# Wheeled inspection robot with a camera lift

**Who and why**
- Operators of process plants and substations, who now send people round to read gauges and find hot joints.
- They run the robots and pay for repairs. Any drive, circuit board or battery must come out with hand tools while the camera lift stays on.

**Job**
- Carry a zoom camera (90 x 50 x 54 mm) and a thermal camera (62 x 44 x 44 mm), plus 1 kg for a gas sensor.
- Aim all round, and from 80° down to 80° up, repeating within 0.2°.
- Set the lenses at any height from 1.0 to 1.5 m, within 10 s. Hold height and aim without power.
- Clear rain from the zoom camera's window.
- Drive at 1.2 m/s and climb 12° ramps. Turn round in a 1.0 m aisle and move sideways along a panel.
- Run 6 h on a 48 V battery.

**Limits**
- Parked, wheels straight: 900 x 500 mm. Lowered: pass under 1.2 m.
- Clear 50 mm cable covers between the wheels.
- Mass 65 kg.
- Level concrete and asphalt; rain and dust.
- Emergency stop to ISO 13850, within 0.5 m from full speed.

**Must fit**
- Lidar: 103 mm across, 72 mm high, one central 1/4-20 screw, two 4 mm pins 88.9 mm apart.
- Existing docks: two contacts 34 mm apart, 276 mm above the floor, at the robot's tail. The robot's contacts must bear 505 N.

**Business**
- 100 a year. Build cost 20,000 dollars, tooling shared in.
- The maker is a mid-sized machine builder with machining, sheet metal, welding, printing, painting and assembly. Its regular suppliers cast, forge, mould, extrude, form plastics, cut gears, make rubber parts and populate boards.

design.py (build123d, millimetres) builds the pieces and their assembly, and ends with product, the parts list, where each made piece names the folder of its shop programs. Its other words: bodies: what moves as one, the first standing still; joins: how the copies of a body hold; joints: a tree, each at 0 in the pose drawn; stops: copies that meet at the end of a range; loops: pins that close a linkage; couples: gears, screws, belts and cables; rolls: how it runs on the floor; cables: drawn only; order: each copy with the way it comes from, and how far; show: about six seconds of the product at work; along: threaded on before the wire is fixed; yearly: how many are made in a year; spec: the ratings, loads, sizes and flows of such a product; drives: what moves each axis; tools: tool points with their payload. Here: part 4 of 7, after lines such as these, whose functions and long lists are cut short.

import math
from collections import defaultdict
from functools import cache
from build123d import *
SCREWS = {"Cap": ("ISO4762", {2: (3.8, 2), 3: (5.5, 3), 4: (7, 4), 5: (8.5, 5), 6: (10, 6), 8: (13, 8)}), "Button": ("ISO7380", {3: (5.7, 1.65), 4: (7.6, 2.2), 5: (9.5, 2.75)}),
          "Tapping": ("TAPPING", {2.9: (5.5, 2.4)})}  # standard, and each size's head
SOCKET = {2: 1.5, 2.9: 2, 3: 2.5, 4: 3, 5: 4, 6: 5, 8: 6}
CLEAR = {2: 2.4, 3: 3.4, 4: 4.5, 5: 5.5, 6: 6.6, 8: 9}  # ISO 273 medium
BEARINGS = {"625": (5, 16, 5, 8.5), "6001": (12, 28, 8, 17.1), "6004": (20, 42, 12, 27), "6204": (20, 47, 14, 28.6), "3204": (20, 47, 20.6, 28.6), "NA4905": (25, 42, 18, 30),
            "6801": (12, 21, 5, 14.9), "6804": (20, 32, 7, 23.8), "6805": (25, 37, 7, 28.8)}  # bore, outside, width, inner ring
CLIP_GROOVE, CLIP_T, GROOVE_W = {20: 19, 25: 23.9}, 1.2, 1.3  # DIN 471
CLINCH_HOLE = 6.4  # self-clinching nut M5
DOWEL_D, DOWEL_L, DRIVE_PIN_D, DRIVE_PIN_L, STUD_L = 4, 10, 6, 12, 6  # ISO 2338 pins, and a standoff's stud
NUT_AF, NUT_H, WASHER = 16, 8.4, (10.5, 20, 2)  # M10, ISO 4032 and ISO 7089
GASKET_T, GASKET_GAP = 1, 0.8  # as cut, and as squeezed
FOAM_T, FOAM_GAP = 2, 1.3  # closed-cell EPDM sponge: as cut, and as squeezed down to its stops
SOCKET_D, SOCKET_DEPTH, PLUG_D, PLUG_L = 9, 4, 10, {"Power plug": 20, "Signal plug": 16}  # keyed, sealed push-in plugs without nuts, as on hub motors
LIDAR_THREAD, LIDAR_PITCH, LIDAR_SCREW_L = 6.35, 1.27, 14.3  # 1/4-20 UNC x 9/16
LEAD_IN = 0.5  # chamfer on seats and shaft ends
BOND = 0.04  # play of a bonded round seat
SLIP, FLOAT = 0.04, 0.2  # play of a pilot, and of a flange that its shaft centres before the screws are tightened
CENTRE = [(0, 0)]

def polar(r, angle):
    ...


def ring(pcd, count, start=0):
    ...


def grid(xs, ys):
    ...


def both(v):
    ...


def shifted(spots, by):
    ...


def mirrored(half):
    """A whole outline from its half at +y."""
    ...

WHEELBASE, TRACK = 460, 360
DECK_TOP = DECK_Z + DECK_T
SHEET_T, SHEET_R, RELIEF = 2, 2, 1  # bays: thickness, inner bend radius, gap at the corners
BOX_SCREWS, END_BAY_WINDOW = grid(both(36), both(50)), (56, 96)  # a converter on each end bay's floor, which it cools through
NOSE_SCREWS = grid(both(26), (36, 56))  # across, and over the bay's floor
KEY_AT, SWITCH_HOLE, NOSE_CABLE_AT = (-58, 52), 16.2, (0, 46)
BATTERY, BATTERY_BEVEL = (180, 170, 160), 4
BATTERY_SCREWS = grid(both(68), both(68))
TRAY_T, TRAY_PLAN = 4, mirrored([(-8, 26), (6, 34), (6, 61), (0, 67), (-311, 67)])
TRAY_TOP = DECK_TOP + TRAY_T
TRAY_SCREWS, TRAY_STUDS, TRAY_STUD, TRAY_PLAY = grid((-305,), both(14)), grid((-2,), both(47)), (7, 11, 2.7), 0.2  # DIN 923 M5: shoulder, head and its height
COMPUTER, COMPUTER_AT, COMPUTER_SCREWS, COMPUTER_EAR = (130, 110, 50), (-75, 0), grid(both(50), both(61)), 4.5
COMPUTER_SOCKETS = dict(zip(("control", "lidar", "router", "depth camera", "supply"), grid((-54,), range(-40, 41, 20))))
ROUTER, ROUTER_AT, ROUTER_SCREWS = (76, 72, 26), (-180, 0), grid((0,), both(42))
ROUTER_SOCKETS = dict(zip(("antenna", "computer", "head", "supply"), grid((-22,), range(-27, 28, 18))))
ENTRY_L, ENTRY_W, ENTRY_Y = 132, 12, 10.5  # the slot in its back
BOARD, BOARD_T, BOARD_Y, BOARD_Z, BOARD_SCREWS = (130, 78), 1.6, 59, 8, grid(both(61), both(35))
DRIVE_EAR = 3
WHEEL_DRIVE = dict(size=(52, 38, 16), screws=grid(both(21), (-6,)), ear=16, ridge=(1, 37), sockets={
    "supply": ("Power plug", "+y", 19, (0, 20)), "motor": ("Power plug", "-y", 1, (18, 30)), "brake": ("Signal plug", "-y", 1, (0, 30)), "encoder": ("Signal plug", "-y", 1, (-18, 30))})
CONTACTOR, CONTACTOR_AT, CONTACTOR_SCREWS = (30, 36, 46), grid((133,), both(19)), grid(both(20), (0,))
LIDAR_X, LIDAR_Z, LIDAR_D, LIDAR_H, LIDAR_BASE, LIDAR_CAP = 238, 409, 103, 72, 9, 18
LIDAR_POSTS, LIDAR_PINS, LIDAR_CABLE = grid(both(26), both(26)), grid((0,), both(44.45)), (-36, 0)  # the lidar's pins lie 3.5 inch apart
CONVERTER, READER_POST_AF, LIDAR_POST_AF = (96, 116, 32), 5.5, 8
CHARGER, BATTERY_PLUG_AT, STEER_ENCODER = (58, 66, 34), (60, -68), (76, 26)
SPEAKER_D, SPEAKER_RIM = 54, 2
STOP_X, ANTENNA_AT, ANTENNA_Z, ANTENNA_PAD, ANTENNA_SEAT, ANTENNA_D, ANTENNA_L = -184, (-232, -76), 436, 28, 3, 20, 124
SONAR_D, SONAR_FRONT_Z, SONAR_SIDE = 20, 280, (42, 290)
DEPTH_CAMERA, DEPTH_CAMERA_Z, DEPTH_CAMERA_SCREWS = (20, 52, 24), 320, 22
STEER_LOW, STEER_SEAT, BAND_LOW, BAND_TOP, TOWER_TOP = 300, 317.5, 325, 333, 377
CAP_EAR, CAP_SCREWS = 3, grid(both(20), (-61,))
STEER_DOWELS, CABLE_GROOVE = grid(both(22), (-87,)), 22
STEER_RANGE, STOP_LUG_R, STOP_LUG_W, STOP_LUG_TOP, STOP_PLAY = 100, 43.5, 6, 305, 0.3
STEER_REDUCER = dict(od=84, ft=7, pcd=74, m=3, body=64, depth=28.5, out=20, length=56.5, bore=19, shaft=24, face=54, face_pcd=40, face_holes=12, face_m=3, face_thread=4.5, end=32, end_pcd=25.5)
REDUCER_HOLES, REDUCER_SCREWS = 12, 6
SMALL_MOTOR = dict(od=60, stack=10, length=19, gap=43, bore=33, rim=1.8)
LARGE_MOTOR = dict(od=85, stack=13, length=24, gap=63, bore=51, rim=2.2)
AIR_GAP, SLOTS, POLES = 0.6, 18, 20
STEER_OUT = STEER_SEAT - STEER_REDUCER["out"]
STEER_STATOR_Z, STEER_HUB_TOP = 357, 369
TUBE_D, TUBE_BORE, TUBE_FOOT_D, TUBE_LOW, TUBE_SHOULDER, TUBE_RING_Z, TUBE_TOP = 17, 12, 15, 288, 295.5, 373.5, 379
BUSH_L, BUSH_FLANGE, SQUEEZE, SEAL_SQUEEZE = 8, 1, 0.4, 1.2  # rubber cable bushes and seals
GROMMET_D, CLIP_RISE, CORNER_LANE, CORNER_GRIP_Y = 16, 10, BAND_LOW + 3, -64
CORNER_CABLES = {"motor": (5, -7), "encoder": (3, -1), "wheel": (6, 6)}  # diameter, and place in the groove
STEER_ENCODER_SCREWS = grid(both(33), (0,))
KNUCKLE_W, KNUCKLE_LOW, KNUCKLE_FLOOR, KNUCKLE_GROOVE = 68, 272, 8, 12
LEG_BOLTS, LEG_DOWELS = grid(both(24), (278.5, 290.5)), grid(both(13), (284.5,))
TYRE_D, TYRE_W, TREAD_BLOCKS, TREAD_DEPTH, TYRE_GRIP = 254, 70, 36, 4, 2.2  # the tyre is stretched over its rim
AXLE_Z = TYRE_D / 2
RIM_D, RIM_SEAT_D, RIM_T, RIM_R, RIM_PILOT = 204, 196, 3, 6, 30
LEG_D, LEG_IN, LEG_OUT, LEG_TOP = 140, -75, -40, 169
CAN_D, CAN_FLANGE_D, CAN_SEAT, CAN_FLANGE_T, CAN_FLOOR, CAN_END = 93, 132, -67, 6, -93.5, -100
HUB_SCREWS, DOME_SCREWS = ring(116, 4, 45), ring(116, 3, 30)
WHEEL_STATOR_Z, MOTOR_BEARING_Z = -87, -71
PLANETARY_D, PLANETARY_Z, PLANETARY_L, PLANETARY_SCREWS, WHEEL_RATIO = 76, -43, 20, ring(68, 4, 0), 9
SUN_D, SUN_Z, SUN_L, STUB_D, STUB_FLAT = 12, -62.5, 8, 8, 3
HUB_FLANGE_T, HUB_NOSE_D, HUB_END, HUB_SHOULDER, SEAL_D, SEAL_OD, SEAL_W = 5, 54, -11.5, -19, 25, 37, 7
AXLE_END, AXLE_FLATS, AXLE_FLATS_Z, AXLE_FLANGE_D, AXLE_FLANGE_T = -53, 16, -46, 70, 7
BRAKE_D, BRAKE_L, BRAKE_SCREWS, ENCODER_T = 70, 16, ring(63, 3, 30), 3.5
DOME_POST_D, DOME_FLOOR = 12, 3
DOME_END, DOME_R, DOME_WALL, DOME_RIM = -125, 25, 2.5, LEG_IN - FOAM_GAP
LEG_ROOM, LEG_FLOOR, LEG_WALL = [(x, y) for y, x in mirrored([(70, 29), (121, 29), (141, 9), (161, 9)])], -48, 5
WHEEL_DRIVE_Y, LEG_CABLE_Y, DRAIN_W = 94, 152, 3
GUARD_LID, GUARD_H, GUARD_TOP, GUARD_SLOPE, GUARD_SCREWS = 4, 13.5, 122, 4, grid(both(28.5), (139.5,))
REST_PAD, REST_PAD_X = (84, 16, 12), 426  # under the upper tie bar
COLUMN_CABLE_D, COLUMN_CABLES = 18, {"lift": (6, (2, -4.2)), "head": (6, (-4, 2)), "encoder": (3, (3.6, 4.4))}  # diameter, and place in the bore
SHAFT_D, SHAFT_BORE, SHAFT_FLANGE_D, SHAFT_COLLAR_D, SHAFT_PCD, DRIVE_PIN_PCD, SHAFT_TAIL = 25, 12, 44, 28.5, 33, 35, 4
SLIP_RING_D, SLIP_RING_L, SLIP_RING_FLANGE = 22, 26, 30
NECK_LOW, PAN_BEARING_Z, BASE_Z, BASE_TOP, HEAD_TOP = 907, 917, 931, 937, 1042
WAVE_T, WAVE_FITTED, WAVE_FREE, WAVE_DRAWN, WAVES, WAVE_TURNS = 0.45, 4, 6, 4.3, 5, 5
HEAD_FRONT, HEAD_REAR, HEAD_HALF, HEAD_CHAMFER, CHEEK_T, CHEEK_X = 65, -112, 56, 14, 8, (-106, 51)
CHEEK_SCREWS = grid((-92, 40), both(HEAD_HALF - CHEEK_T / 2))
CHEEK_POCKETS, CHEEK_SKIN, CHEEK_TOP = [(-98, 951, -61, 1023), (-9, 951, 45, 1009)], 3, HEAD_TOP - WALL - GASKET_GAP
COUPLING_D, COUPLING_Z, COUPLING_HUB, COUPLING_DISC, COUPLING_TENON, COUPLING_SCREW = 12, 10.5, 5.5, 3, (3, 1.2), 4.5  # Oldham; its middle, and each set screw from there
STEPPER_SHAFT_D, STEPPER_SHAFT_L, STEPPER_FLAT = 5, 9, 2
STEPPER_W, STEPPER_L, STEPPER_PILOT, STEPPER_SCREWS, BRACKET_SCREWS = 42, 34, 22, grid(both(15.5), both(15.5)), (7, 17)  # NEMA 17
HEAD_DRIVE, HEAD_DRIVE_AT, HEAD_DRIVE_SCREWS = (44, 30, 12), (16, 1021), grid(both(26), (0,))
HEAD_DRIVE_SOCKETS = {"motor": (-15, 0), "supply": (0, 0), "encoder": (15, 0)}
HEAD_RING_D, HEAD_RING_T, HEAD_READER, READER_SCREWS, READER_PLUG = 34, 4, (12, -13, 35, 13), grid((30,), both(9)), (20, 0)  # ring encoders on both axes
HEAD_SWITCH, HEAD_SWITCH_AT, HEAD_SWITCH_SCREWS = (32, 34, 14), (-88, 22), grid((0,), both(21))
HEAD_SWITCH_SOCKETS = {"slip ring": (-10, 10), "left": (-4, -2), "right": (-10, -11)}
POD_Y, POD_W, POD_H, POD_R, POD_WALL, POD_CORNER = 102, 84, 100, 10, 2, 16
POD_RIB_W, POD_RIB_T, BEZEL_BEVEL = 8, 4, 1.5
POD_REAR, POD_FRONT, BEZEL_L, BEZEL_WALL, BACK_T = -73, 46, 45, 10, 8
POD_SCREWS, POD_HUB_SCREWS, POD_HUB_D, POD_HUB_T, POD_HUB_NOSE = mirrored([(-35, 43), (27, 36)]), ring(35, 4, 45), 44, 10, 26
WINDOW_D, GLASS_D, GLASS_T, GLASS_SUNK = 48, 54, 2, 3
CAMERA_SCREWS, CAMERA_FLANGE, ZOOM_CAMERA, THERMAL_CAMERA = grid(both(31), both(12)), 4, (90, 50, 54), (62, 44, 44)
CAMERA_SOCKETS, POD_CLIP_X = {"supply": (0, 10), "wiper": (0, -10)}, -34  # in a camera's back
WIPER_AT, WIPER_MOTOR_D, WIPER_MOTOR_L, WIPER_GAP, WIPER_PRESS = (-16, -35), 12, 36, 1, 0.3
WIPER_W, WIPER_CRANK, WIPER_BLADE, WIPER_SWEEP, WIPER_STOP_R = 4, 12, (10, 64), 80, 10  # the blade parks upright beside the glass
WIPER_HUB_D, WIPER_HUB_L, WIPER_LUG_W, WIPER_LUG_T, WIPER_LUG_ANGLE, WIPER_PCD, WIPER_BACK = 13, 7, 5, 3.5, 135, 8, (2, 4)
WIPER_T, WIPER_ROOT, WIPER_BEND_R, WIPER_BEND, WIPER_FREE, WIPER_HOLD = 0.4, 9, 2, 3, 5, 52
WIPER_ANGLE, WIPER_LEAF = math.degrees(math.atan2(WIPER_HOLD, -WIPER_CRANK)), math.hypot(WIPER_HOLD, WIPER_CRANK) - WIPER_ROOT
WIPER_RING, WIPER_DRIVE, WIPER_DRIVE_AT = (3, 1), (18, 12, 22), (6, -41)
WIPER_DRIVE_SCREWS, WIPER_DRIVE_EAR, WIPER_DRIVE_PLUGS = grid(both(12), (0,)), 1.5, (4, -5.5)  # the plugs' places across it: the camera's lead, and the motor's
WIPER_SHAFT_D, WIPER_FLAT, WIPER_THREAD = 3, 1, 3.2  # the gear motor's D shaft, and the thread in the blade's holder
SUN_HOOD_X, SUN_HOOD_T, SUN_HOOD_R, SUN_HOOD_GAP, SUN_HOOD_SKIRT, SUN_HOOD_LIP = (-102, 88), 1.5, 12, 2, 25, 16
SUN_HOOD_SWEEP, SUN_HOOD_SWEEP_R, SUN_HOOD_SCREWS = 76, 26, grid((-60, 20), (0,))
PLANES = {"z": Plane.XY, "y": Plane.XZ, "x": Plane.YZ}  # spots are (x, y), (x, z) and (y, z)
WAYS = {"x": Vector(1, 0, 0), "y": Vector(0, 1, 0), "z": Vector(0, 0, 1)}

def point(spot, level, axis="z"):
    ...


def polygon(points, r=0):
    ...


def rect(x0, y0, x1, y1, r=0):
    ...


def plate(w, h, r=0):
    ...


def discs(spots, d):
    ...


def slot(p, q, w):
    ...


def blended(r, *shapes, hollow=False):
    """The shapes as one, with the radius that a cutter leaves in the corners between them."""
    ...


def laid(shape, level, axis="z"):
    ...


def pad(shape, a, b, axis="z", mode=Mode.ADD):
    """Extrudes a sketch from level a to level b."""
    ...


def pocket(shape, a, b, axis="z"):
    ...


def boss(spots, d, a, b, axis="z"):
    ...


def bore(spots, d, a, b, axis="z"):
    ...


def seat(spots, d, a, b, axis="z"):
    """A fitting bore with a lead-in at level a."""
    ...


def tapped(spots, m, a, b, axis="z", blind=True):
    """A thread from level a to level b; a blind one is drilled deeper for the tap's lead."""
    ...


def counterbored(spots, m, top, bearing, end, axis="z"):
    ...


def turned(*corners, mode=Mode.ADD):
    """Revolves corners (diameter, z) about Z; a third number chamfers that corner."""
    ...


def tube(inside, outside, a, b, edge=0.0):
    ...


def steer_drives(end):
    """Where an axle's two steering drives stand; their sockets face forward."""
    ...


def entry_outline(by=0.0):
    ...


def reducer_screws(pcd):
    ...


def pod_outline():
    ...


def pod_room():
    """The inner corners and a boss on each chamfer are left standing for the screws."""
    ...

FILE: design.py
def bezel():
    front = POD_FRONT + BEZEL_L
    block = pad(pod_outline(), POD_FRONT, front, "x")
    chamfer(block.faces().sort_by(Axis.X)[-1].edges(), BEZEL_BEVEL)
    pocket(pod_room(), POD_FRONT, front - BEZEL_WALL, "x")
    seat(CENTRE, WINDOW_D, front, front - GLASS_SUNK, "x")
    bore(CENTRE, GLASS_D + 0.3, front - BEZEL_WALL, front - GLASS_SUNK, "x")
    counterbored(POD_SCREWS, 3, front, POD_FRONT + 34, POD_FRONT, "x")
    tapped(CAMERA_SCREWS, 3, front - BEZEL_WALL, front - BEZEL_WALL + 6, "x")


def make_thermal_bezel():
    with BuildPart() as part:
        bezel()
    return part.part


def wiper_stops():
    """The two dowels that the lug of the wiper's hub meets, parked and at the end of its sweep."""
    aside = math.degrees(math.asin((WIPER_LUG_W + DOWEL_D) / 2 / WIPER_STOP_R))
    return shifted([polar(WIPER_STOP_R, WIPER_LUG_ANGLE + aside), polar(WIPER_STOP_R, WIPER_LUG_ANGLE - WIPER_SWEEP - aside)], WIPER_AT)


def make_daylight_bezel():
    front = POD_FRONT + BEZEL_L
    with BuildPart() as part:
        bezel()
        bore([WIPER_AT], WIPER_MOTOR_D + 0.1, front - BEZEL_WALL, front - GLASS_SUNK, "x")
        bore([WIPER_AT], 4.7, front - GLASS_SUNK, front - GLASS_SUNK + 1.3, "x")  # for the shaft's O-ring
        bore([WIPER_AT], 3.2, front, front - GLASS_SUNK, "x")
        bore(wiper_stops(), DOWEL_D, front, front - DOWEL_L / 2, "x")
        tapped(shifted(WIPER_DRIVE_SCREWS, WIPER_DRIVE_AT), 2, front - BEZEL_WALL, front - BEZEL_WALL + 4, "x")
    return part.part


def make_pod_back():
    with BuildPart() as back:
        pad(pod_outline(), POD_REAR, POD_REAR - BACK_T, "x")
        pocket(pod_room(), POD_REAR, POD_REAR - BACK_T + 3, "x")
        counterbored(POD_SCREWS, 3, POD_REAR - BACK_T, POD_REAR - 4, POD_REAR, "x")
    return back.part


def sun_hood_side():
    (rear, front), bend = SUN_HOOD_X, POD_H / 2 + SUN_HOOD_GAP - SUN_HOOD_R
    return polygon([(rear, SUN_HOOD_SKIRT), (SUN_HOOD_SWEEP, SUN_HOOD_SKIRT), (front, bend - 2), (front, 60), (rear, 60)], [0, SUN_HOOD_SWEEP_R, 0, 0, 0])


def make_sun_hood():
    half, top, (rear, front) = POD_W / 2 + 0.5, POD_H / 2 + SUN_HOOD_GAP, SUN_HOOD_X
    t, r, flat = SUN_HOOD_T, SUN_HOOD_R, POD_W / 2 + 0.5 - SUN_HOOD_R
    with BuildPart() as hood:
        pad(rect(-half - t, -20, half + t, top + t, r + t), rear, front, "x")
        pocket(rect(-half, -40, half, top, r), rear, front, "x")
        pad(sun_hood_side(), -60, 60, "y", Mode.INTERSECT)
        pad(polygon(mirrored([(front + SUN_HOOD_LIP, flat - 8), (front, flat - 1), (0, flat - 1)])), top, top + t)
        bore(SUN_HOOD_SCREWS, CLEAR[3], top, top + t)
    return hood.part


def make_wiper_hub():
    """Its set screw bears on the flat of the motor's shaft."""
    with BuildPart() as hub:
        pad(blended(1.6, discs(CENTRE, WIPER_HUB_D), slot(CENTRE[0], polar(WIPER_STOP_R, WIPER_LUG_ANGLE), WIPER_LUG_W)), 0, WIPER_LUG_T)
        boss(CENTRE, WIPER_HUB_D, 0, WIPER_HUB_L)
        bore(CENTRE, WIPER_SHAFT_D, 0, WIPER_HUB_L)
        tapped(ring(WIPER_PCD, 2, WIPER_ANGLE), 2, WIPER_HUB_L, WIPER_HUB_L - 4.5)
        tapped([(0, WIPER_HUB_L / 2)], 3, WIPER_HUB_D / 2, 0, "x", blind=False)
    return hub.part


def wiper_root():
    """The arm's flat end on the hub; X runs along the arm."""
    return blended(1, discs(CENTRE, WIPER_HUB_D), rect(0, -WIPER_W / 2, WIPER_ROOT, WIPER_W / 2)) - discs(ring(WIPER_PCD, 2), CLEAR[2])


def wiper_leaf():
    """The arm from its bend to the blade's screw."""
    tip = [(WIPER_LEAF, 0)]
    return blended(1, rect(0, -WIPER_W / 2, WIPER_LEAF, WIPER_W / 2), discs(tip, WIPER_W + 1.5)) - discs(tip, CLEAR[2])


WIPER_SLOPE = Pos(WIPER_ROOT, 0, -WIPER_BEND_R) * Rot(0, WIPER_BEND, 0) * Pos(0, 0, WIPER_BEND_R)
WIPER_ARM = Pos(0, 0, WIPER_GAP + WIPER_HUB_L) * Rot(0, 0, WIPER_ANGLE)
WIPER_TIP = WIPER_ARM * WIPER_SLOPE * Pos(WIPER_LEAF, 0, 0)


def make_wiper_arm():
    with BuildPart() as arm:
        pad(wiper_root(), 0, WIPER_T)
        revolve(laid(rect(-WIPER_W / 2, 0, WIPER_W / 2, WIPER_T), WIPER_ROOT, "x"), Axis((WIPER_ROOT, 0, -WIPER_BEND_R), WAYS["y"]), WIPER_BEND)
        extrude(WIPER_SLOPE * wiper_leaf(), amount=WIPER_T, dir=WIPER_SLOPE.z_axis.direction)
    return arm.part


# ================================================================ bought: fasteners, bearings and seals
def hexagon(flats):
    return polygon(ring(flats / math.cos(math.radians(30)), 6))


def make_screw(kind, m, length):
    head, high = SCREWS[kind][1][m]
    with BuildPart() as screw:
        crown = [(head, high, m / 10)] if kind == "Cap" else [(head, high / 6), (0.88 * head, high / 2), (0.55 * head, high)]
        turned((0, -length), (m, -length, m / 8), (m, 0), (head, 0), *crown, (0, high))
        pocket(hexagon(SOCKET[m] * (1 if kind == "Cap" else 0.8)), high, high * 0.45)
    return screw.part


def make_set_screw(m, length):
    with BuildPart() as screw:
        turned((0, -length), (m, -length, m / 8), (m, 0), (0, 0))
        pocket(hexagon(m / 2), 0, -m / 2)
    return screw.part


def make_sleeve(inside, outside, low, high, edge=0.0):
    """Inserts, washers and the rings of bearings."""
    with BuildPart() as sleeve:
        tube(inside, outside, low, high, edge)
    return sleeve.part


def make_inner_ring(size):
    d, _, wide, shoulder = BEARINGS[size]
    return make_sleeve(d, shoulder, 0, wide, 0.2)


def make_outer_ring(size):
    _, d, wide, shoulder = BEARINGS[size]
    return make_sleeve(shoulder + 0.06, d, 0, wide, 0.3)


def make_clinch_nut():
    with BuildPart() as nut:
        turned((5, -0.9), (CLINCH_HOLE, -0.9), (CLINCH_HOLE, 0), (8.7, 0), (8.7, 2), (5, 2))
    return nut.part


def make_dowel(d, length):
    with BuildPart() as pin:
        turned((0, 0), (d, 0, d / 10), (d, length, d / 10), (0, length))
    return pin.part


def make_lidar_screw():
    with BuildPart() as screw:
        turned((0, -LIDAR_SCREW_L), (LIDAR_THREAD, -LIDAR_SCREW_L, 0.8), (LIDAR_THREAD, 0), (9.5, 0), (9.5, LIDAR_THREAD, 0.6), (0, LIDAR_THREAD))
        pocket(hexagon(4.76), LIDAR_THREAD, 3)
    return screw.part


def make_tray_stud():
    (shoulder, head, high), top = TRAY_STUD, TRAY_T + TRAY_PLAY
    with BuildPart() as stud:
        turned((0, -STUD_L), (5, -STUD_L, 0.6), (5, 0), (shoulder, 0), (shoulder, top), (head, top, LEAD_IN), (head, top + high, LEAD_IN), (0, top + high))
        pocket(plate(head, 1.2), top + high, top + high / 2)
    return stud.part


def make_circlip(d):
    inner, lug = CLIP_GROOVE[d] / 2, 4
    with BuildPart() as clip:
        with BuildSketch():
            with Locations((0, 0.6)):
                Circle(inner + 2.3)
            add(rect(-6, -inner - lug, 6, -inner / 2))
            Circle(inner + lug, mode=Mode.INTERSECT)
            Circle(inner, mode=Mode.SUBTRACT)
            add([rect(-2, -d, 2, 0), discs(grid(both(4), (-inner - 1.4,)), 2)], mode=Mode.SUBTRACT)
        extrude(amount=CLIP_T)
    return clip.part


def make_nut():
    with BuildPart() as nut:
        pad(hexagon(NUT_AF), 0, NUT_H)
        bore(CENTRE, 10, 0, NUT_H)
    return nut.part


def make_o_ring(inside, cord):
    with BuildPart() as seal:
        Torus((inside + cord) / 2, cord / 2)
    return seal.part


def make_rest_pad():
    length, width, thick = REST_PAD
    with BuildPart() as bumper:
        pad(plate(length, width, 2), 0, thick)
    return bumper.part


def make_shaft_seal():
    with BuildPart() as seal:
        turned((SEAL_OD, 0, 0.4), (SEAL_OD, SEAL_W, 0.4), (SEAL_D + 1, SEAL_W), (SEAL_D, 1.5), (SEAL_D + 2, 0), (SEAL_D + 4, 0), (SEAL_D + 4, SEAL_W - 2), (SEAL_OD - 3, SEAL_W - 2), (SEAL_OD - 3, 0))
    return seal.part


def make_standoff(m, flats, length):
    """Male at -Z, female at +Z."""
    with BuildPart() as post:
        pad(hexagon(flats), 0, length)
        boss(CENTRE, m, 0, -STUD_L)
        bore(CENTRE, m, length, length - 2.2 * m)
    return post.part


def make_cable_bush(d):
    """Its flange lies on z = 0. It is slit, and goes on the cable after the plug has passed the hole."""
    with BuildPart() as bush:
        turned((d - 2, -BUSH_L), (d + SQUEEZE, -BUSH_L, 0.6), (d + SQUEEZE, 0), (d + 3, 0), (d + 3, BUSH_FLANGE, 0.3), (d - 2, BUSH_FLANGE, 0.6))
        pocket(rect(0, -0.2, d, 0.2), -BUSH_L, BUSH_FLANGE)
    return bush.part


def make_cable_seal(cable_d):
    """Grips and seals one cable in a 12 mm hole; the squeeze closes its slit."""
    d = SHAFT_BORE
    with BuildPart() as seal:
        turned((cable_d, -BUSH_L), (d + SEAL_SQUEEZE, -BUSH_L, 1), (d + SEAL_SQUEEZE, 0), (d + 3, 0), (d + 3, BUSH_FLANGE, 0.3), (cable_d, BUSH_FLANGE, 0.6))
    return seal.part


def make_tube_seal():
    """Split; it grips and seals the wheel's lead in the cable tube, under the bush."""
    d = CORNER_CABLES["wheel"][0]
    with BuildPart() as seal:
        turned((d, -BUSH_L), (TUBE_BORE + SEAL_SQUEEZE, -BUSH_L, 1), (TUBE_BORE + SEAL_SQUEEZE, 0), (d, 0))
    return seal.part


def make_column_seal():
    """Split; it seals the three cables that leave the barrel's foot."""
    with BuildPart() as seal:
        turned((0, -BUSH_L), (COLUMN_CABLE_D + SEAL_SQUEEZE, -BUSH_L, 0.8), (COLUMN_CABLE_D + SEAL_SQUEEZE, 0), (0, 0))
        for d, spot in COLUMN_CABLES.values():
            bore([spot], d, 0, -BUSH_L)
    return seal.part


def entries(plugs):
    """Where each lead passes a board box's slot."""
    gap = (ENTRY_L - sum(d for d, _ in plugs.values())) / (len(plugs) - 1)
    sizes = [d for d, _ in plugs.values()]
    return {name: sum(sizes[:k]) + k * gap + sizes[k] / 2 - ENTRY_L / 2 for k, name in enumerate(plugs)}


def make_entry_strip(plugs):
    """Slit to each hole; it is pressed into a board box's slot from inside."""
    with BuildPart() as strip:
        pad(entry_outline(SQUEEZE), 0, BOARD_Z)
        for name, x in entries(plugs).items():
            bore([(x, ENTRY_Y)], plugs[name][0], 0, BOARD_Z)
    return strip.part


def make_head_seal():
    """Foam tape over a cheek's rear, top and front edges."""
    (rear, front), t = CHEEK_X, GASKET_T
    with BuildPart() as seal:
        pad(rect(rear - t, BASE_TOP, front + t, CHEEK_TOP + t), *both(CHEEK_T / 2), "y")
        pocket(rect(rear, BASE_Z, front, CHEEK_TOP), *both(CHEEK_T / 2), "y")
        bore({(x, 0) for x, _ in CHEEK_SCREWS}, CLEAR[4], CHEEK_TOP, CHEEK_TOP + t)
    return seal.part


def make_wave_spring():
    """Its turns lie crest to crest."""
    lap = WAVE_T / 5
    step = (WAVE_DRAWN - lap) / WAVE_TURNS
    wave = lambda d, k: [(*polar(d / 2, 30 * n / WAVES), k * step + (step + lap - WAVE_T) * math.sin(math.radians(15 * n + 90 * k)) ** 2) for n in range(12 * WAVES)]
    with BuildPart() as spring:
        for k in range(WAVE_TURNS):
            sections = [Wire.make_polygon([p, q, Vector(q) + (0, 0, WAVE_T), Vector(p) + (0, 0, WAVE_T)]) for p, q in zip(wave(SHAFT_D + 0.3, k), wave(SHAFT_COLLAR_D, k))]
            half = len(sections) // 2
            add([Solid.make_loft(sections[:half + 1], ruled=True), Solid.make_loft([*sections[half:], sections[0]], ruled=True)])
    return spring.part


def make_grommet():
    """For a 2 mm panel, whose face lies on z = 0."""
    d, t = GROMMET_D, SHEET_T
    with BuildPart() as grommet:
        turned((d - 4, -t - 2, 0.4), (d + 5, -t - 2, 0.8), (d + 5, -t), (d, -t), (d, 0), (d + 5, 0), (d + 5, 2, 0.8), (d - 4, 2, 0.4))
    return grommet.part


def make_split_grommet():
    """Grips a corner's three cables in the steering housing's groove."""
    half = (CABLE_GROOVE + SQUEEZE) / 2
    with BuildPart() as grommet:
        pad(rect(-half, BAND_LOW - 2, half, BAND_TOP), CORNER_GRIP_Y, CORNER_GRIP_Y - BUSH_L, "y")
        for d, x in CORNER_CABLES.values():
            bore([(x, CORNER_LANE)], d, CORNER_GRIP_Y, CORNER_GRIP_Y - BUSH_L, "y")
    return grommet.part


def make_cable_clip():
    """It sticks on z = 0, and holds a cable that runs along X."""
    with BuildPart() as clip:
        pad(plate(16, 16, 2), 0, 1.5)
        pad(slot((0, 5), (0, CLIP_RISE), 9), -3, 3, "x")
        bore([(0, CLIP_RISE)], 6, -3, 3, "x")
        pocket(rect(-2.4, CLIP_RISE, 2.4, CLIP_RISE + 5), -3, 3, "x")  # the cable snaps in
    return clip.part


def make_panel_nut(m):
    with BuildPart() as nut:
        pad(hexagon(m + 3), 0, 3)
        bore(CENTRE, m, 0, 3)
    return nut.part


# ================================================================ bought: motors, reducers, brakes and encoders
def make_reducer_housing(r):
    with BuildPart() as housing:
        turned((r["shaft"] + 1, -r["depth"]), (r["body"], -r["depth"], 0.8), (r["body"], 0), (r["od"], 0), (r["od"], r["ft"]), (r["body"], r["ft"]), (r["body"], r["out"] - 1, 0.8),
               (r["face"] + 1, r["out"] - 1), (r["face"] + 1, 2), (r["shaft"] + 1, 2))
        bore(ring(r["pcd"], REDUCER_HOLES), r["m"] + 0.5, 0, r["ft"])
    return housing.part


def make_reducer_output(r):
    with BuildPart() as output:
        turned((r["shaft"] + 1, 2.3), (r["face"], 2.3, 0.5), (r["face"], r["out"], 0.5), (r["shaft"] + 5, r["out"]), (r["shaft"] + 5, r["out"] - 1), (r["shaft"] + 1, r["out"] - 1))
        bore(ring(r["face_pcd"], r["face_holes"]), r["face_m"], r["out"], r["out"] - r["face_thread"])
    return output.part


def make_reducer_input(r):
    top = r["out"] + 1
    low = top - r["length"]
    with BuildPart() as shaft:
        turned((r["bore"], low), (r["end"], low), (r["end"], -r["depth"] - 0.4), (r["shaft"], -r["depth"] - 0.4), (r["shaft"], top, 0.5), (r["bore"], top))
        bore(reducer_screws(r["end_pcd"]), 3, low, low + 4.5)
    return shaft.part


def make_stator(m):
    with BuildPart() as stack:
        tube(m["gap"], m["od"], 0, m["stack"])
        with Locations((0, 0, m["stack"] / 2)), PolarLocations(m["gap"] / 2, SLOTS):
            Box(2.4, 1.2, m["stack"], mode=Mode.SUBTRACT)
    return stack.part


def make_windings(m):
    """The coils' ends on one side of the stack."""
    tall, outer, inner = (m["length"] - m["stack"]) / 2, m["od"] - 2 * m["rim"], m["gap"] + 2.6
    with BuildPart() as coils:
        turned((inner, 0), (outer, 0), (outer, tall, 1.4), (inner, tall, 1.4))
        with Locations((0, 0, tall)), PolarLocations((outer + inner) / 4, SLOTS):
            Box(outer - inner, 1, 1.5 * tall, mode=Mode.SUBTRACT)
    return coils.part


def make_rotor(m):
    outer = m["gap"] - 2 * AIR_GAP
    with BuildPart() as rotor:
        tube(m["bore"], outer, -2, m["stack"] + 2)
        with Locations((0, 0, m["stack"] / 2)), PolarLocations(outer / 2, POLES):
            Box(4, 0.5, m["stack"] + 4, mode=Mode.SUBTRACT)
    return rotor.part


def d_bore(d, flat, a, b):
    with BuildSketch(mode=Mode.PRIVATE) as hole:
        Circle(d / 2)
        add(rect(flat, -d, d, d), mode=Mode.SUBTRACT)
    pocket(hole.sketch, a, b)


def make_planetary_ring():
    low = PLANETARY_Z - PLANETARY_L
    with BuildPart() as annulus:
        turned((60, low), (PLANETARY_D - 0.4, low, 0.5), (PLANETARY_D - 0.4, PLANETARY_Z), (38, PLANETARY_Z), (38, PLANETARY_Z - 2), (60, PLANETARY_Z - 2))
        bore(PLANETARY_SCREWS, 6, low, low + 6)
        bore(PLANETARY_SCREWS, CLEAR[3], low, PLANETARY_Z)
    return annulus.part


def make_planetary_carrier():
    with BuildPart(mode=Mode.PRIVATE) as socket:
        boss(CENTRE, BEARINGS["6004"][0] + SLIP, AXLE_FLATS_Z, AXLE_END - 0.5)
        pad(plate(30, AXLE_FLATS), AXLE_FLATS_Z, AXLE_END - 0.5, mode=Mode.INTERSECT)
    with BuildPart() as carrier:
        boss(CENTRE, 59, SUN_Z, AXLE_FLATS_Z)
        add(socket.part, mode=Mode.SUBTRACT)
        bore(CENTRE, SUN_D + 0.6, SUN_Z, AXLE_FLATS_Z)
    return carrier.part


def make_planetary_sun():
    with BuildPart() as sun:
        boss(CENTRE, SUN_D, SUN_Z, SUN_Z + SUN_L)
        d_bore(STUB_D, STUB_FLAT, SUN_Z, SUN_Z + SUN_L)
    return sun.part


def make_brake_body():
    with BuildPart() as body:
        turned((14, 0), (BRAKE_D, 0), (BRAKE_D, BRAKE_L, 0.5), (14, BRAKE_L), (14, 6.5), (55, 6.5), (55, 2), (14, 2))
        bore(BRAKE_SCREWS, CLEAR[3], 0, BRAKE_L)
    return body.part


def make_brake_disc():
    with BuildPart() as disc:
        turned((0, 1), (13, 1), (13, 2.2), (54, 2.2), (54, 6.3), (13, 6.3), (13, 11), (0, 11))
        d_bore(STUB_D, STUB_FLAT, 0, BRAKE_L)
    return disc.part


def make_encoder(high, room):
    """A shaft-end encoder, over its magnet."""
    with BuildPart() as encoder:
        turned((room, 0), (BRAKE_D, 0), (BRAKE_D, high, 0.8), (0, high), (0, high - 1.5), (room, high - 1.5))
        bore(BRAKE_SCREWS, CLEAR[3], 0, high)
    return encoder.part


def make_encoder_magnet():
    with BuildPart() as magnet:
        boss(CENTRE, 6, 0, 1.5)
    return magnet.part


def make_encoder_plug():
    with BuildPart() as plug:
        turned((0, -8), (SHAFT_BORE - BOND, -8, 0.5), (SHAFT_BORE - BOND, 0), (16, 0), (16, 2), (0, 2))
    return plug.part


def make_ring_reader():
    with BuildPart() as reader:
        pad(plate(*STEER_ENCODER, 4), 0, BOARD_T)
        pad(rect(14, -6, 26, 6, 1), BOARD_T, BOARD_T + 5)  # plug
        bore(CENTRE, TUBE_D + 1, 0, BOARD_T)
        bore(STEER_ENCODER_SCREWS, CLEAR[3], 0, BOARD_T)
    return reader.part


def make_head_reader():
    """About the axis; it reads the ring that lies under z = 0."""
    x, y = READER_PLUG
    with BuildPart() as reader:
        pad(rect(*HEAD_READER, 2), 0, BOARD_T)
        pad(rect(x - 3, y - 5, x + 3, y + 5, 1), BOARD_T, BOARD_T + 5)  # plug
        bore(READER_SCREWS, CLEAR[3], 0, BOARD_T)
    return reader.part


def keyed_ring(u, v, d):
    return discs([(u, v)], d) - discs([(u, v)], SOCKET_D - 2.4) - rect(u - 0.6, v, u + 0.6, v + d)


def sockets(spots, level, way="+z"):
    """Round sockets in a face, each with its key."""
    for spot in spots:
        pocket(keyed_ring(*spot, SOCKET_D), level, level - SOCKET_DEPTH * (1 if way[0] == "+" else -1), way[1])


def make_plug(name):
    """Moulded on its lead; its nose seals and holds in the socket, whose face is z = 0."""
    length = PLUG_L[name]
    with BuildPart() as plug:
        turned((0, 0), (PLUG_D, 0), (PLUG_D, length - 6), (PLUG_D - 3, length), (0, length))
        pad(keyed_ring(0, 0, SOCKET_D + SQUEEZE), 0, LEAD_IN - SOCKET_DEPTH)
    return plug.part


def eared_box(size, screws, m, ear):
    """A case on z = 0 with a lug for each screw."""
    pad(plate(*size[:2], 2), 0, size[2])
    for x, y in screws:
        pad(slot((x, y), (0, y) if abs(x) > size[0] / 2 else (x, 0), 2 * m + 2), 0, ear)
    bore(screws, CLEAR[m], 0, ear)


def make_servo_drive(d):
    length, width, _ = d["size"]
    with BuildPart() as drive:
        eared_box(d["size"], d["screws"], 3, d["ear"])
        if "ridge" in d:
            start, high = d["ridge"]
            pad(rect(-length / 2, start, length / 2, width / 2, 2), 0, high)
        for _, way, level, spot in d["sockets"].values():
            sockets([spot], level, way)
    return drive.part

def make_stepper_drive():
    with BuildPart() as drive:
        eared_box(HEAD_DRIVE, HEAD_DRIVE_SCREWS, 3, DRIVE_EAR)
        sockets(HEAD_DRIVE_SOCKETS.values(), HEAD_DRIVE[2])
    return drive.part


def make_head_switch():
    with BuildPart() as switch:
        eared_box(HEAD_SWITCH, HEAD_SWITCH_SCREWS, 3, DRIVE_EAR)
        sockets(HEAD_SWITCH_SOCKETS.values(), HEAD_SWITCH[2])
    return switch.part


def make_contactor():
    with BuildPart() as contactor:
        eared_box(CONTACTOR, CONTACTOR_SCREWS, 4, DRIVE_EAR)
        boss(grid(both(8), (0,)), 11, CONTACTOR[2], CONTACTOR[2] + 6)  # booted terminals
    return contactor.part


def make_stepper():
    half, c = STEPPER_W / 2, 4
    with BuildPart() as motor:
        pad(polygon(mirrored([(half, half - c), (half - c, half), (c - half, half), (-half, half - c)])), 0, -STEPPER_L)
        boss(CENTRE, STEPPER_PILOT, 0, 2)
        bore(CENTRE, 5.4, 2, -STEPPER_L + 4)
        bore(STEPPER_SCREWS, 3, 0, -4.5)
    return motor.part


def make_stepper_shaft():
    with BuildPart() as shaft:
        boss(CENTRE, STEPPER_SHAFT_D, 5 - STEPPER_L, STEPPER_SHAFT_L)
        pocket(rect(STEPPER_FLAT, -3, 3, 3), 3, STEPPER_SHAFT_L)
    return shaft.part


def make_coupling_hub():
    """Z = 0 is the coupling's middle. Its tenon slides in a slot of the disc."""
    face, (wide, high) = COUPLING_DISC / 2, COUPLING_TENON
    with BuildPart() as hub:
        boss(CENTRE, COUPLING_D, face, face + COUPLING_HUB)
        pad(Rot(0, 0, 45) * (discs(CENTRE, COUPLING_D) & plate(2 * COUPLING_D, wide)), face, face - high)
        bore(CENTRE, STEPPER_SHAFT_D, 0, face + COUPLING_HUB)
        bore([(0, COUPLING_SCREW)], 3, 0, COUPLING_D / 2, "x")
    return hub.part


def make_coupling_disc():
    face, (wide, high) = COUPLING_DISC / 2, COUPLING_TENON
    with BuildPart() as disc:
        boss(CENTRE, COUPLING_D, -face, face)
        for side in (-1, 1):
            pocket(Rot(0, 0, 45 * side) * plate(2 * COUPLING_D, wide), side * face, side * (face - high))
    return disc.part


def make_wiper_motor():
    with BuildPart() as motor:
        boss(CENTRE, WIPER_MOTOR_D, 0, -WIPER_MOTOR_L)
        bore(CENTRE, 3.2, 0, -8)
    return motor.part


def make_wiper_shaft():
    end = GLASS_SUNK + WIPER_HUB_L
    with BuildPart() as shaft:
        boss(CENTRE, WIPER_SHAFT_D, -7.8, end)
        pocket(rect(WIPER_FLAT, -3, 3, 3), GLASS_SUNK + WIPER_GAP, end)
    return shaft.part


def make_wiper_blade():
    """The steel back, and the holder whose cheeks keep it in line with the arm."""
    with BuildPart() as blade:
        pad(rect(-WIPER_CRANK - WIPER_W / 2, WIPER_BLADE[0], WIPER_W / 2 - WIPER_CRANK, WIPER_BLADE[1]), *WIPER_BACK)
        with Locations(WIPER_TIP * Pos(-2.5, 0, -1.3)):
            Box(11, WIPER_W + 2, 2.6)
        with Locations(*[WIPER_TIP * Pos(-6, y, 0) for y in both(WIPER_W / 2 + 0.6)]):
            Box(4, 0.8, 2)
        with Locations(WIPER_TIP):
            Cylinder(1, 2 * WIPER_THREAD, mode=Mode.SUBTRACT)
    return blade.part


def make_wiper_rubber():
    half = [(WIPER_BACK[0], WIPER_W / 2), (1.4, 0.3), (-WIPER_PRESS, 0.3)]
    with BuildPart() as rubber:
        pad(polygon([(x - WIPER_CRANK, z) for z, x in mirrored(half)]), *WIPER_BLADE, "y")
    return rubber.part


def make_wiper_drive():
    with BuildPart() as drive:
        back, (supply, motor) = WIPER_DRIVE[2], WIPER_DRIVE_PLUGS
        eared_box(WIPER_DRIVE, WIPER_DRIVE_SCREWS, 2, WIPER_DRIVE_EAR)
        pad(rect(motor - 2.5, -5, motor + 2.5, 5, 1), back, back + 5)  # the motor's plug
        sockets([(supply, 0)], back)
    return drive.part


# ================================================================ bought: tyre, supply, computers and sensors
def make_tyre():
    r, half, bead, shoulder = TYRE_D / 2, TYRE_W / 2, TYRE_W / 2 - RIM_T, 11
    zigzag = [(0, 4), (3, 12), (-2, 17), (2, 25), (0, half + 2)]
    groove_plan = [*[(y + 2, z) for y, z in zigzag], *[(y - 2, z) for y, z in reversed(zigzag)]]
    with BuildPart(mode=Mode.PRIVATE) as cutter:
        pad(polygon(groove_plan), r - TREAD_DEPTH, r + 1, "x")
        pad(rect(-2, half - 5, 2, half + 2), r - 9, r, "x")
    with BuildPart() as tyre:
        section = [(RIM_SEAT_D / 2 - TYRE_GRIP, bead), (RIM_D / 2 + 0.3, bead), (RIM_D / 2 + 0.3, half), (r, half), (r, 1.5), (r - TREAD_DEPTH, 1)]
        radii = [RIM_R - RIM_T, 0, 0, shoulder, 0, 0]
        revolve(laid(polygon(mirrored(section), [*radii, *reversed(radii)]), 0, "y"), Axis.Z)
        add([Rot(180 * side, 0, 0) * Rot(0, 0, 360 * (k + side / 2) / TREAD_BLOCKS) * cutter.part for k in range(TREAD_BLOCKS) for side in (0, 1)], mode=Mode.SUBTRACT)
    return tyre.part


def make_battery():
    length, width, height = BATTERY
    with BuildPart() as battery:
        pad(plate(length, width, 6), 0, height)
        chamfer(battery.faces().sort_by(Axis.Z)[-1].edges(), BATTERY_BEVEL)
        x, y = BATTERY_PLUG_AT
        pad(rect(x - 20, y - 12, x, y + 12, 2), height, height + 9)  # its plug, of two power and four data poles, faces forward
        bore(BATTERY_SCREWS, 6, 0, 12)
    return battery.part


def make_converter():
    length, width, height = CONVERTER
    with BuildPart() as converter:
        pad(plate(length, width, 4), 0, height)
        for y in range(-45, 46, 10):
            pocket(rect(-length / 2, y - 3, length / 2, y + 3), height, height - 6)
        bore(BOX_SCREWS, 4, 0, 9)
    return converter.part


def make_computer():
    length, width, height = COMPUTER
    with BuildPart() as computer:
        eared_box(COMPUTER, COMPUTER_SCREWS, 4, COMPUTER_EAR)
        for y in range(-44, 45, 8):
            pocket(rect(22 - length / 2, y - 2.5, length / 2, y + 2.5), height, height - 8)
        sockets(COMPUTER_SOCKETS.values(), height)
    return computer.part


def make_router():
    with BuildPart() as router:
        eared_box(ROUTER, ROUTER_SCREWS, 4, COMPUTER_EAR)
        sockets(ROUTER_SOCKETS.values(), ROUTER[2])
    return router.part


def make_charging_block():
    length, width, height = CHARGER
    with BuildPart() as block:
        pad(plate(width, height, 4), 0, length)
        for x in both(17):
            pad(rect(x - 11, -12, x + 11, 12, 3), length, length + 3)  # the contacts
        bore(shifted(NOSE_SCREWS, (0, -NOSE_CABLE_AT[1])), 4, 0, 10)
    return block.part


def panel_part(m, collar, high, deep):
    """A threaded body behind z = 0, and its collar in front."""
    turned((0, -deep), (m - 2, -deep), (m - 2, -12), (m, -12), (m, 0), (collar, 0), (collar, high, 0.8), (0, high))


def make_panel_part(m, collar, high, deep):
    with BuildPart() as part:
        panel_part(m, collar, high, deep)
    return part.part


def make_stop_head():
    with BuildPart() as head:
        turned((0, 5), (14, 5), (14, 11), (24, 13), (24, 25, 2), (0, 26))
    return head.part


def make_switch_key():
    with BuildPart() as key:
        pad(polygon([(-4, 4), (4, 4), (10, 12), (10, 26), (-10, 26), (-10, 12)], 2), -1, 1, "x")
    return key.part


def make_key_tag():
    """It hangs along -Z from the key's bow."""
    with BuildPart() as tag:
        pad(slot((0, -24), (0, 0), 5), -1, 1, "y")
        pad(rect(-11, -62, 11, -22, 3), -1.5, 1.5, "y")
    return tag.part


def make_antenna():
    with BuildPart() as antenna:
        turned((0, -ANTENNA_SEAT - 8), (12, -ANTENNA_SEAT - 8), (12, 0), (ANTENNA_D + 2, 0), (ANTENNA_D + 2, 8, 0.5), (ANTENNA_D, 8), (ANTENNA_D, ANTENNA_L - 24, 2), (14, ANTENNA_L - 24), (14, ANTENNA_L, 3), (0, ANTENNA_L))
    return antenna.part


def make_speaker():
    with BuildPart() as speaker:
        turned((0, -5), (SPEAKER_D - 10, -0.5), (SPEAKER_D - 10, 0), (SPEAKER_D, 0), (SPEAKER_D, -SPEAKER_RIM), (SPEAKER_D - 6, -SPEAKER_RIM), (SPEAKER_D - 14, -10), (26, -10), (26, -18), (0, -18))
    return speaker.part


def make_microphone():
    with BuildPart() as microphone:
        turned((0, 0), (9.5, 0, 0.4), (9.5, -1.5), (6 - BOND, -1.5), (6 - BOND, -7), (0, -7))
    return microphone.part


def make_sonar():
    with BuildPart() as sonar:
        turned((0, 0.5), (14, 0.5), (14, 1), (SONAR_D + 4, 1, 0.6), (SONAR_D + 4, 0), (SONAR_D, 0), (SONAR_D, -14, 0.5), (0, -14))
    return sonar.part


def make_depth_camera():
    length, width, height = DEPTH_CAMERA
    with BuildPart() as camera:
        pad(plate(width, height, 4), 0, -length)
        boss(grid((-11, 0, 11), (0,)), 8, 0, 2)
        bore(grid(both(DEPTH_CAMERA_SCREWS), (0,)), 3, 0, -5)
    return camera.part


def make_lidar_base():
    with BuildPart() as base:
        turned((0, 0), (LIDAR_D, 0, 1), (LIDAR_D, LIDAR_BASE), (0, LIDAR_BASE))
        bore(CENTRE, LIDAR_THREAD, 0, LIDAR_BASE - 1)
        bore(LIDAR_PINS, DOWEL_D + 0.1, 0, DOWEL_L / 2 + 1)
    return base.part


def make_lidar_window():
    with BuildPart() as window:
        boss(CENTRE, LIDAR_D - 2, LIDAR_BASE, LIDAR_H - LIDAR_CAP)
    return window.part


def make_lidar_cap():
    with BuildPart() as cap:
        boss(CENTRE, LIDAR_D, LIDAR_H - LIDAR_CAP, LIDAR_H)
        fillet(cap.edges().sort_by(Axis.Z)[-1], 3)
        with Locations((0, 0, LIDAR_H - LIDAR_CAP / 2 - 2)), PolarLocations(LIDAR_D / 2, 40):
            Box(1.6, 2.5, LIDAR_CAP - 8, mode=Mode.SUBTRACT)
    return cap.part


def make_slip_ring():
    with BuildPart() as case:
        turned((0, -SLIP_RING_L), (SLIP_RING_D, -SLIP_RING_L), (SLIP_RING_D, 0), (SLIP_RING_FLANGE, 0), (SLIP_RING_FLANGE, 2), (8.4, 2), (8.4, -4), (14.4, -4), (14.4, -16), (0, -16))
        sockets(CENTRE, -SLIP_RING_L, "-z")
    return case.part


def make_slip_ring_rotor():
    with BuildPart() as rotor:
        turned((0, -15.8), (14, -15.8), (14, -4.2), (8, -4.2), (8, 9), (0, 9))
    return rotor.part


def camera_sockets(size):
    """Only the zoom camera works a wiper."""
    return {name: ("Signal plug", "-z", -size[0], spot) for name, spot in CAMERA_SOCKETS.items() if name == "supply" or size == ZOOM_CAMERA}


def make_camera(size):
    """It looks along +Z from its flange's face."""
    length, width, height = size
    with BuildPart() as camera:
        pad(plate(70, 34, 4), 0, -CAMERA_FLANGE)
        pad(plate(width, height, 3), 0, -length)
        turned((0, 0), (42, 0), (42, 4.5, 0.5), (34, 4.5), (26, 2), (0, 3.5))
        bore(CAMERA_SCREWS, CLEAR[3], 0, -CAMERA_FLANGE)
        sockets([spot for *_, spot in camera_sockets(size).values()], -length, "-z")
    return camera.part


def make_window(step):
    """The daylight window is stepped, to lie flush under the wiper."""
    with BuildPart() as glass:
        boss(CENTRE, GLASS_D, 0, -GLASS_T)
        if step:
            boss(CENTRE, WINDOW_D - 0.3, 0, step)
    return glass.part


# ================================================================ where each copy stands, and how the robot goes together
PLACES, BODIES, JOINS, GROUPS = defaultdict(list), defaultdict(list), [], []
JOINTS, STOPS, COUPLES, DRIVES, ROLLING = [], [], [], [], []
HERE = Location()


def toward(way):
    return WAYS[way[1]] * (1 if way[0] == "+" else -1)


def at(spot, level, way="+z", turn=0):
    """A place on a face, with its Z along the way."""
    return Plane(point(spot, level, way[1]), x_dir=PLANES[way[1]].x_dir, z_dir=toward(way)).location * Rot(0, 0, turn)


def numbers(vector):
    return [round(v, 4) for v in vector]


class Bench:
    """One group of pieces, built in its own frame. A way, such as "+z", is the side that a piece comes from."""

    def __init__(self, name, frame=HERE, body="chassis"):
        self.name, self.frame, self.body, self.steps = name, frame, body, []

    def spot(self, *xyz):
        return numbers((self.frame * Pos(*xyz)).position)

    def way(self, way):
        return numbers((self.frame * Pos(toward(way) if isinstance(way, str) else way)).position - self.frame.position)

    def copy(self, piece, place=HERE, body=None):
        PLACES[piece].append(self.frame * place)
        name = f"{piece}-{len(PLACES[piece])}"
        BODIES[body or self.body].append(name)
        return name

    def step(self, copies, way="+z", travel=60):
        move = {"path": [self.way(Vector(v)) for v in way]} if isinstance(way, list) else {"from": self.way(way), "travel": travel}
        self.steps.append({"put": copies, **(move if self.steps else {})})
        return copies

    def put(self, piece, place=HERE, way="+z", travel=60, body=None, join=None):
        return self.several(piece, [place], way, travel, body, join)[0]

    def several(self, piece, places, way, travel=30, body=None, join=None):
        copies = self.step([self.copy(piece, place, body) for place in places], way, travel)
        JOINS.extend([copy, *join] for copy in copies if join)
        return copies

    def screws(self, kind, m, length, spots, level, way, body=None, travel=12):
        return self.several(f"{kind} screw M{m}x{length}", [at(spot, level, way) for spot in spots], way, length + travel, body)

    def inserts(self, host, spots, level, way):
        self.several("Insert M4", [at(spot, level, way) for spot in spots], way, 12, join=(host, "press"))  # they are melted in

    def bearing(self, size, spot, level, way, host, inner_body, outer_body=None):
        """Pressed in from the way, with its outer face at the level. Gives the inner ring."""
        place = at(spot, level, way) * Pos(0, 0, -BEARINGS[size][2])
        inner, outer = self.step([self.copy(f"Bearing {size} inner ring", place, inner_body), self.copy(f"Bearing {size} outer ring", place, outer_body)], way, 40)
        JOINS.append([outer, host, "press"])
        return inner

    def bush(self, d, spot, level, way, host, body=None):
        self.put(f"Cable bush {d}", at(spot, level, way), way, 15, body, (host, "press"))

    def seal(self, cable_d, spot, level, way, host, body=None):
        self.put(f"Cable seal {cable_d}", at(spot, level, way), way, 15, body, (host, "press"))

    def dowels(self, piece, spots, start, way, host, body=None):
        """Pressed in from the way; their inner ends lie at the start."""
        return self.several(piece, [at(spot, start, way) for spot in spots], way, 30, body, (host, "press"))

    def plugs(self, outlets, host, *out):
        """Each is pushed into its socket, key to key; out: the moves that take it away once it is pulled."""
        for plug, way, level, spot in outlets.values():
            self.put(plug, at(spot, level, way, 180 * (way in ("+y", "-z"))), [toward(way) * SOCKET_DEPTH, *out], join=(host, "press"))

    def mount(self, group, way, travel=150):
        GROUPS.append({"group": group.name, "steps": group.steps})
        self.step(["@" + group.name], way, travel)

    def hinge(self, name, on, moves, spot, way, limits=None):
        JOINTS.append({"name": name, "type": "hinge", "on": on, "moves": moves, "at": self.spot(*spot), "axis": self.way(way), **({"range": list(limits)} if limits else {})})


def pressed(shaft, *rings):
    JOINS.extend([inner, shaft, "press"] for inner in rings)


def fit_stator(bench, size, motor, place, way, host):
    ends = (place * Pos(0, 0, motor["stack"]), place * Rot(180, 0, 0))
    stack, *_ = bench.step([bench.copy(f"{size} motor stator", place), *[bench.copy(f"{size} motor windings", end) for end in ends]], way, 90)
    JOINS.append([stack, host, "glue"])
    return stack


def fit_brake(bench, rotor_body, shaft):
    """On the face z = 0 of the bench's frame, with the motor's encoder on its back."""
    bench.step([bench.copy("Brake body"), bench.copy("Brake disc", body=rotor_body)])
    _, magnet = bench.step([bench.copy("Motor encoder", Pos(0, 0, BRAKE_L)), bench.copy("Encoder magnet", Pos(0, 0, BRAKE_L), rotor_body)], travel=50)
    JOINS.append([magnet, shaft, "glue"])
    bench.screws("Button", 3, 25, BRAKE_SCREWS, BRAKE_L + ENCODER_T, "+z")


def within(bench, place):
    """The same bench, seen from another frame."""
    view = Bench(bench.name, bench.frame * place, bench.body)
    view.steps = bench.steps
    return view


def fit_drive(bench, piece, d, place, screw):
    """It is bedded in heat paste."""
    view = within(bench, place)
    drive = view.put(piece)
    view.screws("Cap", 3, screw, d["screws"], d["ear"], "+z", travel=30)
    return drive


def geared(joint, rotor_joint, ratio, between):
    COUPLES.append({"follows": rotor_joint, "drive": joint, "ratio": ratio, "between": between, "unit": True})


def stops(joint, limits, *pairs):
    STOPS.extend({"joint": joint, "at": limit, "between": list(pair)} for limit, pair in zip(limits, pairs))


# ---------------------------------------------------------------- a corner: steering unit, leg and wheel
CORNERS = {f"{end} {side}": Pos(x, y) * Rot(0, 0, 0 if y > 0 else 180)
           for end, x in (("front", WHEELBASE / 2), ("rear", -WHEELBASE / 2)) for side, y in (("right", -TRACK / 2), ("left", TRACK / 2))}
AXLE = Plane((0, 0, AXLE_Z), x_dir=(-1, 0, 0), z_dir=(0, 1, 0)).location
FLIPPED = Rot(180, 0, 0)
WHEEL_DRIVE_PLACE = at((0, WHEEL_DRIVE_Y), LEG_FLOOR, "-z", 180)
STEER_DRIVE_PLACES = {f"{end} {side}": at(spot, level, turn=-90) for end, level in (("front", DECK_TOP), ("rear", TRAY_TOP)) for side, spot in zip(("right", "left"), steer_drives(end))}


def build_leg(name, frame):
    leg_body, wheel, rotor_body = f"{name} leg", f"{name} wheel", f"{name} wheel rotor"
    hub = Bench(f"{name} hub", frame, leg_body)
    carrier = hub.put("Hub carrier")
    rings = [hub.bearing("6004", CENTRE[0], HUB_SHOULDER - k * BEARINGS["6004"][2], "-z", carrier, wheel) for k in (1, 2)]
    hub.put("Shaft seal", at(CENTRE[0], HUB_SHOULDER + 0.3), join=(carrier, "press"))
    axle = hub.put("Axle", Rot(0, 0, 180), travel=80, body=wheel)
    pressed(axle, *rings)
    hub.put("Circlip 20", at(CENTRE[0], PLANETARY_Z - CLIP_T), "-z", 20, wheel, (axle, "snap"))
    _, planets, sun = hub.step([hub.copy("Planetary ring"), hub.copy("Planetary carrier", body=wheel), hub.copy("Planetary sun", body=rotor_body)], "-z", 40)
    hub.screws("Cap", 3, 20, PLANETARY_SCREWS, PLANETARY_Z - PLANETARY_L + 6, "-z")

    spinner = Bench(f"{name} motor shaft", frame, rotor_body)
    shaft = spinner.put("Motor shaft")
    rotor = spinner.put("Large motor rotor", at(CENTRE[0], WHEEL_STATOR_Z), join=(shaft, "glue"))
    motor = Bench(f"{name} wheel motor", frame, leg_body)
    can = motor.put("Motor can")
    rear = motor.bearing("6801", CENTRE[0], CAN_FLOOR, "+z", can, rotor_body)
    stator = fit_stator(motor, "Large", LARGE_MOTOR, at(CENTRE[0], WHEEL_STATOR_Z), "+z", can)
    motor.mount(spinner, "+z", 80)

    leg = Bench(f"{name} leg", frame, leg_body)
    upright = leg.put("Wheel leg")
    pressed(shaft, rear, leg.bearing("6801", CENTRE[0], MOTOR_BEARING_Z, "-z", upright, rotor_body))
    drive = fit_drive(leg, "Wheel drive", WHEEL_DRIVE, WHEEL_DRIVE_PLACE, 20)
    leg.mount(motor, "-z", 60)  # pressed on its shaft's bare end, while a sleeve backs the inner ring from the open hub side
    leg.screws("Cap", 5, 16, HUB_SCREWS, CAN_SEAT - CAN_FLANGE_T, "-z")
    fit_brake(within(leg, at(CENTRE[0], CAN_END, "-z", 180)), rotor_body, shaft)
    leg.mount(hub, "+z", 60)  # its flange is bedded in sealant
    leg.screws("Cap", 5, 16, HUB_SCREWS, LEG_OUT + HUB_FLANGE_T, "+z")

    ahead = "+z" if "left" in name else "-z"
    leg.hinge(wheel, leg_body, wheel, (0, 0, 0), ahead)
    leg.hinge(rotor_body, leg_body, rotor_body, (0, 0, WHEEL_STATOR_Z), ahead)
    geared(wheel, rotor_body, WHEEL_RATIO, [sun, planets])
    DRIVES.append({"joint": wheel, "by": [stator, rotor], "rated": 12, "peak": 25, "speed": 680, "brake": True})
    return leg, upright, drive


def build_corner(name, frame):
    leg_body, rotor_body, r = f"{name} leg", f"{name} steering rotor", STEER_REDUCER
    gear, seat_place = Bench(f"{name} steering reducer", frame, rotor_body), at(CENTRE[0], STEER_SEAT, "-z")
    _, output, wave = gear.step([gear.copy("Steering reducer housing", seat_place, "chassis"), gear.copy("Steering reducer output", seat_place, leg_body), gear.copy("Steering reducer input", seat_place)])
    hub = gear.put("Steering rotor hub")
    gear.screws("Cap", 3, 20, ring(r["end_pcd"], 3), STEER_HUB_TOP, "+z")
    rotor = gear.put("Small motor rotor", at(CENTRE[0], STEER_STATOR_Z), join=(hub, "glue"))

    fork = Bench(f"{name} knuckle", frame, leg_body)
    knuckle = fork.put("Knuckle")
    pipe = fork.put("Cable tube", travel=30, join=(knuckle, "glue"))
    fork.dowels("Drive pin", LEG_DOWELS, LEG_OUT + DRIVE_PIN_L / 2, "-y", knuckle)

    corner = Bench(f"{name} corner", frame)
    housing = corner.put("Steering housing")
    stator = fit_stator(corner, "Small", SMALL_MOTOR, at(CENTRE[0], STEER_STATOR_Z), "-z", housing)
    corner.mount(gear, "-z", 90)
    corner.screws("Cap", 3, 12, ring(r["pcd"], REDUCER_HOLES), STEER_SEAT - r["ft"], "-z")
    corner.mount(fork, "-z", 100)
    corner.screws("Cap", r["face_m"], 12, ring(r["face_pcd"], REDUCER_HOLES), STEER_OUT - KNUCKLE_FLOOR, "-z", leg_body)
    _, magnet = corner.step([corner.copy("Steering encoder reader", at(CENTRE[0], TOWER_TOP)), corner.copy("Steering encoder ring", at(CENTRE[0], TUBE_RING_Z), leg_body)], travel=30)
    JOINS.append([magnet, pipe, "glue"])
    corner.screws("Cap", 3, 6, STEER_ENCODER_SCREWS, TOWER_TOP + BOARD_T, "+z")
    leg, upright, drive = build_leg(name, frame * AXLE)
    corner.mount(leg, "-y", 100)
    corner.screws("Cap", 6, 50, LEG_BOLTS, LEG_IN, "-y", leg_body)
    dome = within(corner, AXLE)  # the wheel's lead is threaded and plugged in before dome and cap go on
    dome.body = leg_body
    dome.seal(CORNER_CABLES["wheel"][0], (0, LEG_CABLE_Y), LEG_FLOOR, "-z", upright)
    within(dome, WHEEL_DRIVE_PLACE).plugs(WHEEL_DRIVE["sockets"], drive, (0, 0, 60))
    dome.put("Dome gasket", at(CENTRE[0], LEG_IN - FOAM_T), "-z", join=(upright, "glue"))
    dome.put("Motor dome", way="-z")
    dome.screws("Cap", 4, 8, DOME_SCREWS, CAN_SEAT - CAN_FLANGE_T - DOME_FLOOR, "-z")
    dome.screws("Cap", 3, 10, GUARD_SCREWS, DOME_RIM - DOME_FLOOR, "-z")
    corner.put("Tube seal", at(CENTRE[0], TUBE_TOP - BUSH_L), travel=25, body=leg_body, join=(pipe, "press"))
    corner.bush(TUBE_BORE, CENTRE[0], TUBE_TOP, "+z", pipe, leg_body)
    corner.put("Split grommet", travel=20, join=(housing, "glue"))
    corner.put("Steering cap", travel=80)
    corner.screws("Cap", 4, 12, CAP_SCREWS, BAND_TOP + CAP_EAR, "+z")

    corner.hinge(f"{name} steering", "chassis", leg_body, (0, 0, STEER_OUT), "+z", both(STEER_RANGE))
    stops(f"{name} steering", both(STEER_RANGE), *[(knuckle, housing)] * 2)
    corner.hinge(rotor_body, "chassis", rotor_body, (0, 0, STEER_STATOR_Z), "+z")
    geared(f"{name} steering", rotor_body, -50, [wave, output])
    DRIVES.append({"joint": f"{name} steering", "by": [stator, rotor], "rated": 16, "peak": 34, "speed": 90, "brake": False})
    return corner, housing
